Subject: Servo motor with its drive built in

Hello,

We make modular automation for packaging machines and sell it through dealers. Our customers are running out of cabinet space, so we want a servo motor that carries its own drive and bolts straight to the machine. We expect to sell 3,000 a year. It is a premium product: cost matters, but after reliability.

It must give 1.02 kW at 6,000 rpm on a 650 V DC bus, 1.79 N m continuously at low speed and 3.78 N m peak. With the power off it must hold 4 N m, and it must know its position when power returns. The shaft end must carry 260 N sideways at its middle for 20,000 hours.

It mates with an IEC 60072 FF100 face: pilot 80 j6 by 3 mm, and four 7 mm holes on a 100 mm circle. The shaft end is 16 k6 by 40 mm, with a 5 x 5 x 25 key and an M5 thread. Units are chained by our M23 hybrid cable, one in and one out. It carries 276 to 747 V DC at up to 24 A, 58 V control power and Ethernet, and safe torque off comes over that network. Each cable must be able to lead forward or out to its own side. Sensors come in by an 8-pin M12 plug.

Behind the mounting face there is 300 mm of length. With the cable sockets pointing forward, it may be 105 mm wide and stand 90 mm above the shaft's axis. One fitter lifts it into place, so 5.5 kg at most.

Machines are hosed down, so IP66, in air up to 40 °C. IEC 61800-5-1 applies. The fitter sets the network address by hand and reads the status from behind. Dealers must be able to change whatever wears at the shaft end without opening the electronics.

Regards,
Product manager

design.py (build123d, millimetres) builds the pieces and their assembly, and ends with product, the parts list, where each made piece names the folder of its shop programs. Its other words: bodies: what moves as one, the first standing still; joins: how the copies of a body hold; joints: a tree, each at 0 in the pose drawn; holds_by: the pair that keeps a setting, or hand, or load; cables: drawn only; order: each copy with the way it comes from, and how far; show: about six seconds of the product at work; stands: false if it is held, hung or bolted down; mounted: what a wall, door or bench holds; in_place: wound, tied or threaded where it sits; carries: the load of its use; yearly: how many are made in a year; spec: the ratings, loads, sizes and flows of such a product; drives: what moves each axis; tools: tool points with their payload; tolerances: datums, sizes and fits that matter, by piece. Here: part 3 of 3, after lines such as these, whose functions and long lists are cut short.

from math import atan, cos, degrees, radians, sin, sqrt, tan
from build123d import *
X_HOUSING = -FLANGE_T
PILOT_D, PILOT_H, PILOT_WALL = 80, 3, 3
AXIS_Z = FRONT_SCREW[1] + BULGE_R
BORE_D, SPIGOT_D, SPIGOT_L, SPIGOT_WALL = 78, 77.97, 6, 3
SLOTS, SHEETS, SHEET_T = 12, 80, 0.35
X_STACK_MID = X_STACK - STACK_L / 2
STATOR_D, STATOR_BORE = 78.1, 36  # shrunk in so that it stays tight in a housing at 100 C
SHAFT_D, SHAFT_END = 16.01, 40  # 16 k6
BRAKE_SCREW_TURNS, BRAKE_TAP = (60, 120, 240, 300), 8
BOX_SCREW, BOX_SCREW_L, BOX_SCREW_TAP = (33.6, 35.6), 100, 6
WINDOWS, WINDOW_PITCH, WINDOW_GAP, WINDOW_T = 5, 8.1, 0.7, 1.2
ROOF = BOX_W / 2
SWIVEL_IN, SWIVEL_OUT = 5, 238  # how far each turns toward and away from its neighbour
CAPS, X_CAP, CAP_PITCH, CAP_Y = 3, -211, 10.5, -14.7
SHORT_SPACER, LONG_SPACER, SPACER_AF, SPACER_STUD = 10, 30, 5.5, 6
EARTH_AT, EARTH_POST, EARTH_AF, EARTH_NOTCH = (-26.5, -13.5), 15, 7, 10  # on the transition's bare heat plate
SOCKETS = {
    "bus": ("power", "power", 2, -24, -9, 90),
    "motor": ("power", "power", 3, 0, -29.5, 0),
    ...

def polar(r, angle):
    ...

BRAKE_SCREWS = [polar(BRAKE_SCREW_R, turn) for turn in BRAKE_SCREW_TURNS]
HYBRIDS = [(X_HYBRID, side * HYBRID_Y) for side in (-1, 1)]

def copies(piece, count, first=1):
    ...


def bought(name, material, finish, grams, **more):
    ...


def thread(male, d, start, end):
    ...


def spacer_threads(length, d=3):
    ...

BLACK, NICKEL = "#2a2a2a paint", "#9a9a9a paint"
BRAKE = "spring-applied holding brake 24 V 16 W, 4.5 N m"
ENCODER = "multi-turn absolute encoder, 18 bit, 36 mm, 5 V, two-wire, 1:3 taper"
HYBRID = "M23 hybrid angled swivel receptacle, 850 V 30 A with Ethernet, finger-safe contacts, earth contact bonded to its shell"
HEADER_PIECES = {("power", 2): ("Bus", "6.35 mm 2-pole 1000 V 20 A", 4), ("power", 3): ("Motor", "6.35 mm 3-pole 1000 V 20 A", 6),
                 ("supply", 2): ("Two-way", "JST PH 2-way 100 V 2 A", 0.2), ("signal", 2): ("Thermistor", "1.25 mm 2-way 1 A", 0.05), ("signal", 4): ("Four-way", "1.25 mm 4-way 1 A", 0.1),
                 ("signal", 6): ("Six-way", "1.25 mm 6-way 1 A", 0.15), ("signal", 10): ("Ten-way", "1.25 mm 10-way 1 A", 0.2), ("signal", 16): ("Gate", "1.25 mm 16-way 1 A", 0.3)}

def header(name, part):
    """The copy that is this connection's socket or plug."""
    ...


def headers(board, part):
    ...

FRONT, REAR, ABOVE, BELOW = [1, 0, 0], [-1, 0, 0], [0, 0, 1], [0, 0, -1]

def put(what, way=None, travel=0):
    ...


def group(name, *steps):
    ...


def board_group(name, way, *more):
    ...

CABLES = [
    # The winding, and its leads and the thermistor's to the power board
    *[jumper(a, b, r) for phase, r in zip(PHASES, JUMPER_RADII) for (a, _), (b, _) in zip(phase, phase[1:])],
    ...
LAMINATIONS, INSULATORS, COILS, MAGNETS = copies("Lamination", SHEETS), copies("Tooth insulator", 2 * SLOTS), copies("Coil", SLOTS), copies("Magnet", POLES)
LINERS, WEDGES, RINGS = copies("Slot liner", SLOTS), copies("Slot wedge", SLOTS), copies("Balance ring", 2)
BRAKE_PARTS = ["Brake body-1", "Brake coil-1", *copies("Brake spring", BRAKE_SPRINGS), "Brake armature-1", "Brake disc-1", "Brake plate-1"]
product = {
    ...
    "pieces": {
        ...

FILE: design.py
        "Rear bearing inner ring": {"bought": "BEARING 6202 2RZ C3", "material": "steel", "finish": "steel"},
        "Rear bearing outer ring": {"bought": "BEARING 6202 2RZ C3", "material": "steel", "finish": "steel"},
        "Front retaining ring": bought("circlip DIN 472 47 x 1.75", "spring steel", "blackened steel", 7, flexible=True),
        "Rear retaining ring": bought("circlip DIN 472 35 x 1.5", "spring steel", "blackened steel", 3.6, flexible=True),
        "Front circlip": bought("circlip DIN 471 20 x 1.2", "spring steel", "blackened steel", 1.3, flexible=True),
        "Hub circlip": bought("circlip DIN 471 17 x 1", "spring steel", "blackened steel", 0.8, flexible=True),
        "Support washer": bought("support washer DIN 988 S 15 x 21 x 1.5", "spring steel", "steel", 2),
        "Wave spring": bought("bearing preload wave spring 34.5 x 29, free length 4, 90 N at 2", "spring steel", "steel", 2),
        "Shaft seal": bought("radial shaft seal DIN 3760 AS 20 x 35 x 7 NBR, greased between its lips", "rubber NBR", "black rubber", 7),
        "Brake hub": bought("square brake hub 24 mm, bore 17 with keyway", "steel C45", "steel", 23),
        "Brake body": bought(BRAKE, "steel", "zinc steel", 260, threads=[thread(False, 4, (u, v, 0), (u, v, BRAKE_TAP)) for u, v in BRAKE_SCREWS]),
        "Brake coil": bought(BRAKE, "copper", "copper", 65),
        "Brake spring": bought(BRAKE, "spring steel", "steel", 0.4),
        "Brake armature": bought(BRAKE, "steel", "steel", 64),
        "Brake disc": bought(BRAKE, "phenolic laminate", "#6b5138 plastic", 9),
        "Brake plate": bought(BRAKE, "steel", "zinc steel", 55),
        "Encoder": bought(ENCODER, "aluminium", "aluminium", 85),
        "Encoder stub": bought(ENCODER, "stainless steel", "steel", 13),
        "Power module": bought("three-phase IGBT power module IM818-LCC, 1200 V 15 A, 30 A peak", "PPS-GF40", "black plastic", 7),
        "Thermal foil": bought("graphite thermal pad 36 x 17.5 x 0.2", "graphite", "dark grey plastic", 0.2),
        "Short spacer": bought("hexagon spacer M3 x 10, male-female", "brass", "brass", 2, threads=spacer_threads(SHORT_SPACER)),
        "Long spacer": bought("insulating hexagon spacer M3 x 30, male-female, with brass threads", "PA6-GF30", "black plastic", 2, threads=spacer_threads(LONG_SPACER)),
        "Earth post": bought("hexagon spacer M4 x 15, male-female", "brass", "brass", 5, threads=spacer_threads(EARTH_POST, 4)),
        "Earth lug": bought("right-angle toothed crimp ring terminal M4, 2.5 mm2", "copper", "tin", 1),
        "Lead sleeve": bought("silicone sleeving 12 x 0.7, cut 7 long", "silicone", "#b5482e rubber", 0.2),
        "Phase sleeve": bought("silicone sleeving 20 x 0.7, cut 7 long", "silicone", "#b5482e rubber", 0.35),
        **{f"{name} {part}": bought(f"{rating} {sold}", "PA6 V0", "#2f8f4e plastic" if kind == "power" else "#efe9d8 plastic", grams)
           for (kind, _), (name, rating, grams) in HEADER_PIECES.items() for part, sold in (("socket", "header"), ("plug", "keyed crimp plug"))},
        "Hybrid base": bought(HYBRID, "zinc", NICKEL, 32),
        "Hybrid input": bought(HYBRID, "zinc", NICKEL, 105),
        "Hybrid output": bought(HYBRID, "zinc", NICKEL, 130),
        "Input connector": bought("M12 x 1 flange connector, 8-pin A-coded, 30 V 2 A", "brass", NICKEL, 15),
        "Body O-ring": {"bought": "ORING 75x1.5"},
        "Hybrid O-ring": {"bought": "ORING 21x1.5"},
        "Input O-ring": {"bought": "ORING 12x1.5"},
        "Cap O-ring": {"bought": "ORING 7x1"},
        "Dowel": {"bought": "ISO2338 3x8"},
        "Clinch post": {"bought": "STANDOFF M3x12"},
        "Spacer nut": {"bought": "ISO4032 M3"},
        # All screws carry a locking patch, and those outside are zinc-flake coated, which their names leave out
        "Flange screw": {"bought": "ISO4762 M4x16"},
        "Transition screw": {"bought": "ISO4762 M4x16", "finish": "blackened steel"},
        "Brake screw": {"bought": "ISO4762 M4x12"},
        "Shield screw": {"bought": "ISO4762 M3x25"},
        "Earth screw": {"bought": "ISO4762 M4x6"},
        "Stub screw": {"bought": "ISO4762 M3x16"},
        "Encoder screw": {"bought": "ISO4762 M3x6"},
        "Module screw": {"bought": "ISO4762 M3x8"},
        "Board screw": {"bought": "ISO4762 M3x6"},
        "Box screw": bought("long socket cap screw M3 x 100, class 8.8, thread 18", "steel", "blackened steel", 5.9, threads=[thread(True, 3, (0, 0, 18 - BOX_SCREW_L), (0, 0, -BOX_SCREW_L))]),
        "Hybrid screw": {"bought": "ISO4762 M3x8"},
        "Input screw": {"bought": "ISO4762 M2.5x8"},
    },
    "bodies": {
        "frame": [],
        "rotor": ["Shaft-1", "Shaft key-1", "Rotor core-1", *RINGS, *MAGNETS, "Magnet band-1", "Front bearing inner ring-1", "Front circlip-1", "Support washer-1", "Rear bearing inner ring-1",
                  "Hub key-1", "Brake hub-1", "Hub circlip-1", "Brake disc-1", "Encoder stub-1", "Stub screw-1"],
        "input elbow": ["Hybrid input-1"],
        "output elbow": ["Hybrid output-1"],
    },
    "joins": [
        *[[a, b, "weld"] for a, b in zip(LAMINATIONS, LAMINATIONS[1:])],
        *[[sheet, "Motor housing-1", "press"] for sheet in LAMINATIONS],  # the housing is shrunk on at 170 C, with retaining compound
        # Vacuum varnish bonds the winding's insulation
        *[[insulator, LAMINATIONS[-1 if k < SLOTS else 0], "glue"] for k, insulator in enumerate(INSULATORS)],
        *[[liner, other, "glue"] for liner, wedge in zip(LINERS, WEDGES) for other in (LAMINATIONS[SHEETS // 2], wedge)],
        *[[coil, INSULATORS[k], "linked"] for k, coil in enumerate(COILS)],  # wound round both insulators, and varnished
        ["Thermistor-1", COILS[0], "glue"],
        *[[part, "Shaft-1", "press"] for part in ("Rotor core-1", *RINGS, "Front bearing inner ring-1", "Rear bearing inner ring-1")],
        *[[key, "Shaft-1", "press"] for key in ("Shaft key-1", "Hub key-1")],  # tight between the keyway's flanks only
        *[[magnet, other, "glue"] for magnet in MAGNETS for other in ("Rotor core-1", "Magnet band-1")],
        ["Shaft seal-1", "Front flange-1", "press"],  # its rubber rim is 0.3 over the bore, and drawn as fitted
        ["Stub screw-1", "Shaft-1", "glue"],  # thread lock
        *[[dowel, "Motor housing-1", "press"] for dowel in copies("Dowel", 3)],
        ["Earth pad-1", "Transition-1", "glue"],  # silver-filled epoxy
        ["Warning sign-1", "Motor housing-1", "glue"],  # self-adhesive
        ["Power module-1", "Power board-1", "solder"],
        *[[part, "Heat shield-1", "press"] for part in copies("Clinch post", 4)],  # clinched
        *[[sleeve, wall, "glue"] for kind in ("Lead", "Phase") for sleeve, wall in zip(copies(f"{kind} sleeve", 2), ("Rear shield-1", "Transition-1"))],
        *[[header(name, "socket"), f"{socket[0].split()[0].capitalize()} board-1", "solder"] for name, socket in SOCKETS.items()],
        *[[header(name, "plug"), header(name, "socket"), "press"] for name in SOCKETS],  # they latch, and come out by hand
        *[[guide, "Rear cover-1", "glue"] for guide in copies("Light guide", WINDOWS)],
    ],
    "joints": [
        {"name": "shaft", "type": "hinge", "on": "frame", "moves": "rotor", "at": [0, 0, AXIS_Z], "axis": FRONT},
        # Alone a receptacle swivels 325 degrees; side by side, each meets its neighbour first
        {"name": "input swivel", "type": "hinge", "on": "frame", "moves": "input elbow", "at": [*HYBRIDS[0], AXIS_Z + ROOF], "axis": BELOW,
         "range": [-SWIVEL_IN, SWIVEL_OUT], "holds_by": ["Hybrid base-1", "Hybrid input-1"]},
        {"name": "output swivel", "type": "hinge", "on": "frame", "moves": "output elbow", "at": [*HYBRIDS[1], AXIS_Z + ROOF], "axis": ABOVE,
         "range": [-SWIVEL_IN, SWIVEL_OUT], "holds_by": ["Hybrid base-2", "Hybrid output-1"]},
    ],
    # Warm, 0.53 N m for each peak ampere: 1.79 N m at 3.37 A; 6,000 rpm is 36,000 degrees a second
    "drives": [{"joint": "shaft", "by": ["Coil-1", "Magnet-1"], "rated": 1.79, "peak": 3.78, "speed": 36000, "brake": True}],
    "tools": [{"on": "Shaft-1", "at": [SHAFT_END / 2, 0, AXIS_Z], "payload_kg": 26.4}],
    "carries": [{"on": ["Shaft-1"], "newtons": 260}],
    # Rails: bus 650 V (276 to 747), 24 A through and 2 A taken (5 at peak), from the hybrid connectors, with a 5 A fuse on the power board;
    #   its 3 uF bleed through 0.53 megohm to 60 V in 4 s, behind finger-safe contacts, and the rating plate asks for a minute's wait before opening;
    #   control power 58 V, 0.3 A (0.5 while the brake pulls in), from the hybrid connectors, fused on the supply board;
    #   24 V 1 A, 5 V 1.5 A and, for the sensors, an isolated and short-proof 24 V 83 mA from the supply board; 3.3 V 0.4 A from the control board;
    #   15 V 68 mA and 3.3 V on the live side of the power board, behind its 8 mm barrier.
    # Chips on the power, supply and control boards: 105 C grade.
    # Earth: from the receptacles' shells to the box, and by a wire to its own post on the transition.
    # Motor: 10.4 A peak from the 30 A power module, by three 0.75 mm2 leads and the 20 A motor plug; a short trips it at 25 A, and the trip is latched.
    # Brake: 24 V 0.65 A to pull in, then 4 W pulsed to hold, from two switches in series on the supply board, by the brake plug.
    # Encoder: the control board's line driver, by the feedback plug. Current sensors: on the power board, by the gate ribbon.
    # Winding thermistor (by its own plug), module thermistor and bus voltage: the power board's live-side monitor, which reports through an isolator and the gate ribbon.
    # Inputs: four optocouplers with a common of their own on the supply board, by the M12 connector's lead.
    # Stop: safe torque off comes by the network to two processors, each of which must keep pulsing its own channel and reads both back.
    #   One channel feeds the gate supply and the other the gate isolator; either cuts the gate signals and lets the brake fall in. No button, no fan.
    "cables": CABLES,
    # Each lead comes with its plug, which passes the windows as shield and transition go on, and lies in a side bay until it is plugged in from behind
    "order": [
        group("stator", put(LAMINATIONS[0]), *[put(sheet, FRONT, 5) for sheet in LAMINATIONS[1:]], put(LINERS, FRONT, 35), put(INSULATORS[:SLOTS], FRONT, 8), put(INSULATORS[SLOTS:], REAR, 8),
              {"put": COILS, "in_place": "wound"}, put(WEDGES, FRONT, 42), put("Thermistor-1", REAR, 10)),
        group("front", put("Front flange-1"), put(["Front bearing inner ring-1", "Front bearing outer ring-1"], REAR, 25), put("Front retaining ring-1", REAR, 10),
              put("Body O-ring-1", REAR, 20)),
        # The rotor is balanced in two planes, at its rings, once the band has set
        group("rotor", put("Shaft-1"), put(RINGS[0], REAR, 100), put("Rotor core-1", REAR, 95), put(MAGNETS, REAR, 30), put(RINGS[1], REAR, 70), put("Magnet band-1", REAR, 95),
              put("Hub key-1", ABOVE, 10), put("Brake hub-1", REAR, 50), put("Hub circlip-1", REAR, 45), put("@front", FRONT, 74), put("Front circlip-1", FRONT, 54), put("Shaft seal-1", FRONT, 54)),
        group("shield", put("Rear shield-1"), put("Body O-ring-2", FRONT, 15), put("Body O-ring-3", REAR, 15), put(["Lead sleeve-1", "Phase sleeve-1"], FRONT, 10)),
        group("transition", put("Transition-1"), put(["Lead sleeve-2", "Phase sleeve-2"], FRONT, 45)),
        board_group("power", REAR, put("Power module-1", FRONT, 5)), board_group("supply", REAR), board_group("control", BELOW), board_group("indicator", FRONT),
        group("thermal break", put("Thermal break-1"), put("Box gasket-1", FRONT, 8), put("Box gasket-2", REAR, 8)),
        # The box is wired on the bench: each receptacle comes whole, and its elbow is swivelled to uncover the screws
        group("box", put("Electronics box-1"), put(copies("Hybrid O-ring", 2), ABOVE, 5), put(copies("Hybrid base", 2), ABOVE, 10), put(copies("Hybrid screw", 8), ABOVE, 25),
              put(["Hybrid input-1", "Hybrid output-1"], ABOVE, 10)),
        group("heat shield", put("Heat shield-1"), put(copies("Clinch post", 4), BELOW, 16), put("Short spacer-7", REAR, 10), put("Spacer nut-1", FRONT, 8),
              put("@control board", ABOVE, 10), put(copies("Board screw", 4, 5), ABOVE, 15)),
        *[group(f"cap {k}", put(f"Switch cap-{k}"), put(f"Cap O-ring-{k}", BELOW, 10)) for k in range(1, CAPS + 1)],
        group("cover", put("Rear cover-1"), put(copies("Light guide", WINDOWS), REAR, 12), put("@indicator board", FRONT, 10), put(copies("Board screw", 2, 9), FRONT, 10),
              put(headers("indicator", "plug"), FRONT, 8), put("Box gasket-3", FRONT, 15)),

        put("Motor housing-1"), put("@stator", FRONT, 75), put("Dowel-1", FRONT, 10), put(copies("Dowel", 2, 2), REAR, 20),
        put("@rotor", FRONT, 125), put(copies("Flange screw", 4), FRONT, 25),
        put(BRAKE_PARTS, REAR, 50), put("@shield", REAR, 25), put(copies("Shield screw", 4), REAR, 30), put(copies("Brake screw", 4), REAR, 30),
        put("Support washer-1", REAR, 22), put(["Rear bearing inner ring-1", "Rear bearing outer ring-1"], REAR, 20),
        put("Wave spring-1", REAR, 10), put("Rear retaining ring-1", REAR, 10),
        put(["Encoder-1", "Encoder stub-1"], REAR, 15), put("Stub screw-1", REAR, 45), put(copies("Encoder screw", 2), REAR, 30),
        put("@transition", REAR, 40),
        *[{"put": [screw], "path": [[-16.3, 0, 0], [0, *polar(15, 90 * k)]]} for k, screw in enumerate(copies("Transition screw", 4))],
        put("Warning sign-1", ABOVE, 20), put("Earth pad-1", ABOVE, 20), put(copies("Short spacer", 3), REAR, 10), put("Earth post-1", REAR, 20), put("Thermal foil-1", REAR, 10), put("@thermal break", REAR, 25),
        put("@power board", REAR, 20), put(copies("Module screw", 2), REAR, 40), put(copies("Long spacer", 3), REAR, 25),
        put([header(name, "plug") for name in ("motor", "thermistor", "gate")], REAR, 15),
        # Bus and earth are connected through the open box, before anything stands in the way
        put("@box", REAR, 50), put(header("bus", "plug"), REAR, 80), put("Earth lug-1", REAR, 85), put("Earth screw-1", REAR, 85),
        put("@heat shield", REAR, 65), put(copies("Short spacer", 3, 4), REAR, 60), put("@supply board", REAR, 45), put(copies("Board screw", 4), REAR, 50),
        put("Input O-ring-1", ABOVE, 5), put("Input connector-1", ABOVE, 10), put(copies("Input screw", 4), ABOVE, 25),
        put(headers("supply", "plug"), REAR, 40), *[{"put": [plug], "path": [[0, 0, -4.5], [-25, 0, 0]]} for plug in headers("control", "plug")[::-1]],
        *[put(f"@cap {k}", ABOVE, 12) for k in range(1, CAPS + 1)],
        put("@cover", REAR, 20), put(copies("Box screw", 4), REAR, 110), put("Shaft key-1", ABOVE, 10),
    ],
    "show": [
        {"move": {"input swivel": 135, "output swivel": 135}, "seconds": 1},
        {"move": {"input swivel": 0, "output swivel": 0}, "seconds": 1},
        {"light": True, "seconds": 0.4},
        {"move": {"shaft": 90}, "seconds": 0.5},
        {"move": {"shaft": -180}, "seconds": 0.8},
        {"move": {"shaft": 1440}, "seconds": 2.5, "steady": True},
    ],
    "stands": False,
    "mounted": ["Front flange-1"],
    # IEC 60072: shaft end 16 k6; pilot 80 j6, finished on a precision lathe
    "tolerances": {"Shaft": {"features": [{"at": [SHAFT_D / 2, 0, SHAFT_END / 2], "size": [-0.009, 0.002]}]},
                   "Front flange": {"features": [{"at": [PILOT_D / 2, 0, PILOT_H / 2], "size": [-0.007, 0.012]}]},
                   # The stator is 0.08 tight at least; its blanking die is made at the lower limit
                   "Motor housing": {"features": [{"at": [BORE_D / 2, 0, X_STACK_MID - X_HOUSING], "size": [0, 0.02]}]},
                   "Lamination": {"features": [{"at": [STATOR_D / 2, 0, SHEET_T / 2], "size": [0, 0.09]}]}},
    "spec": {"grams": 4700, "volts": 650, "watts": 1020, "ip": 66, "mates": [["Front flange-1", "PCD 100"]],
             "loads": [{"joint": "shaft", "newton_metres": 3.78}, {"on": "Shaft-1", "newtons": 260, "way": BELOW, "at": [SHAFT_END / 2, 0, AXIS_Z]}]},
}
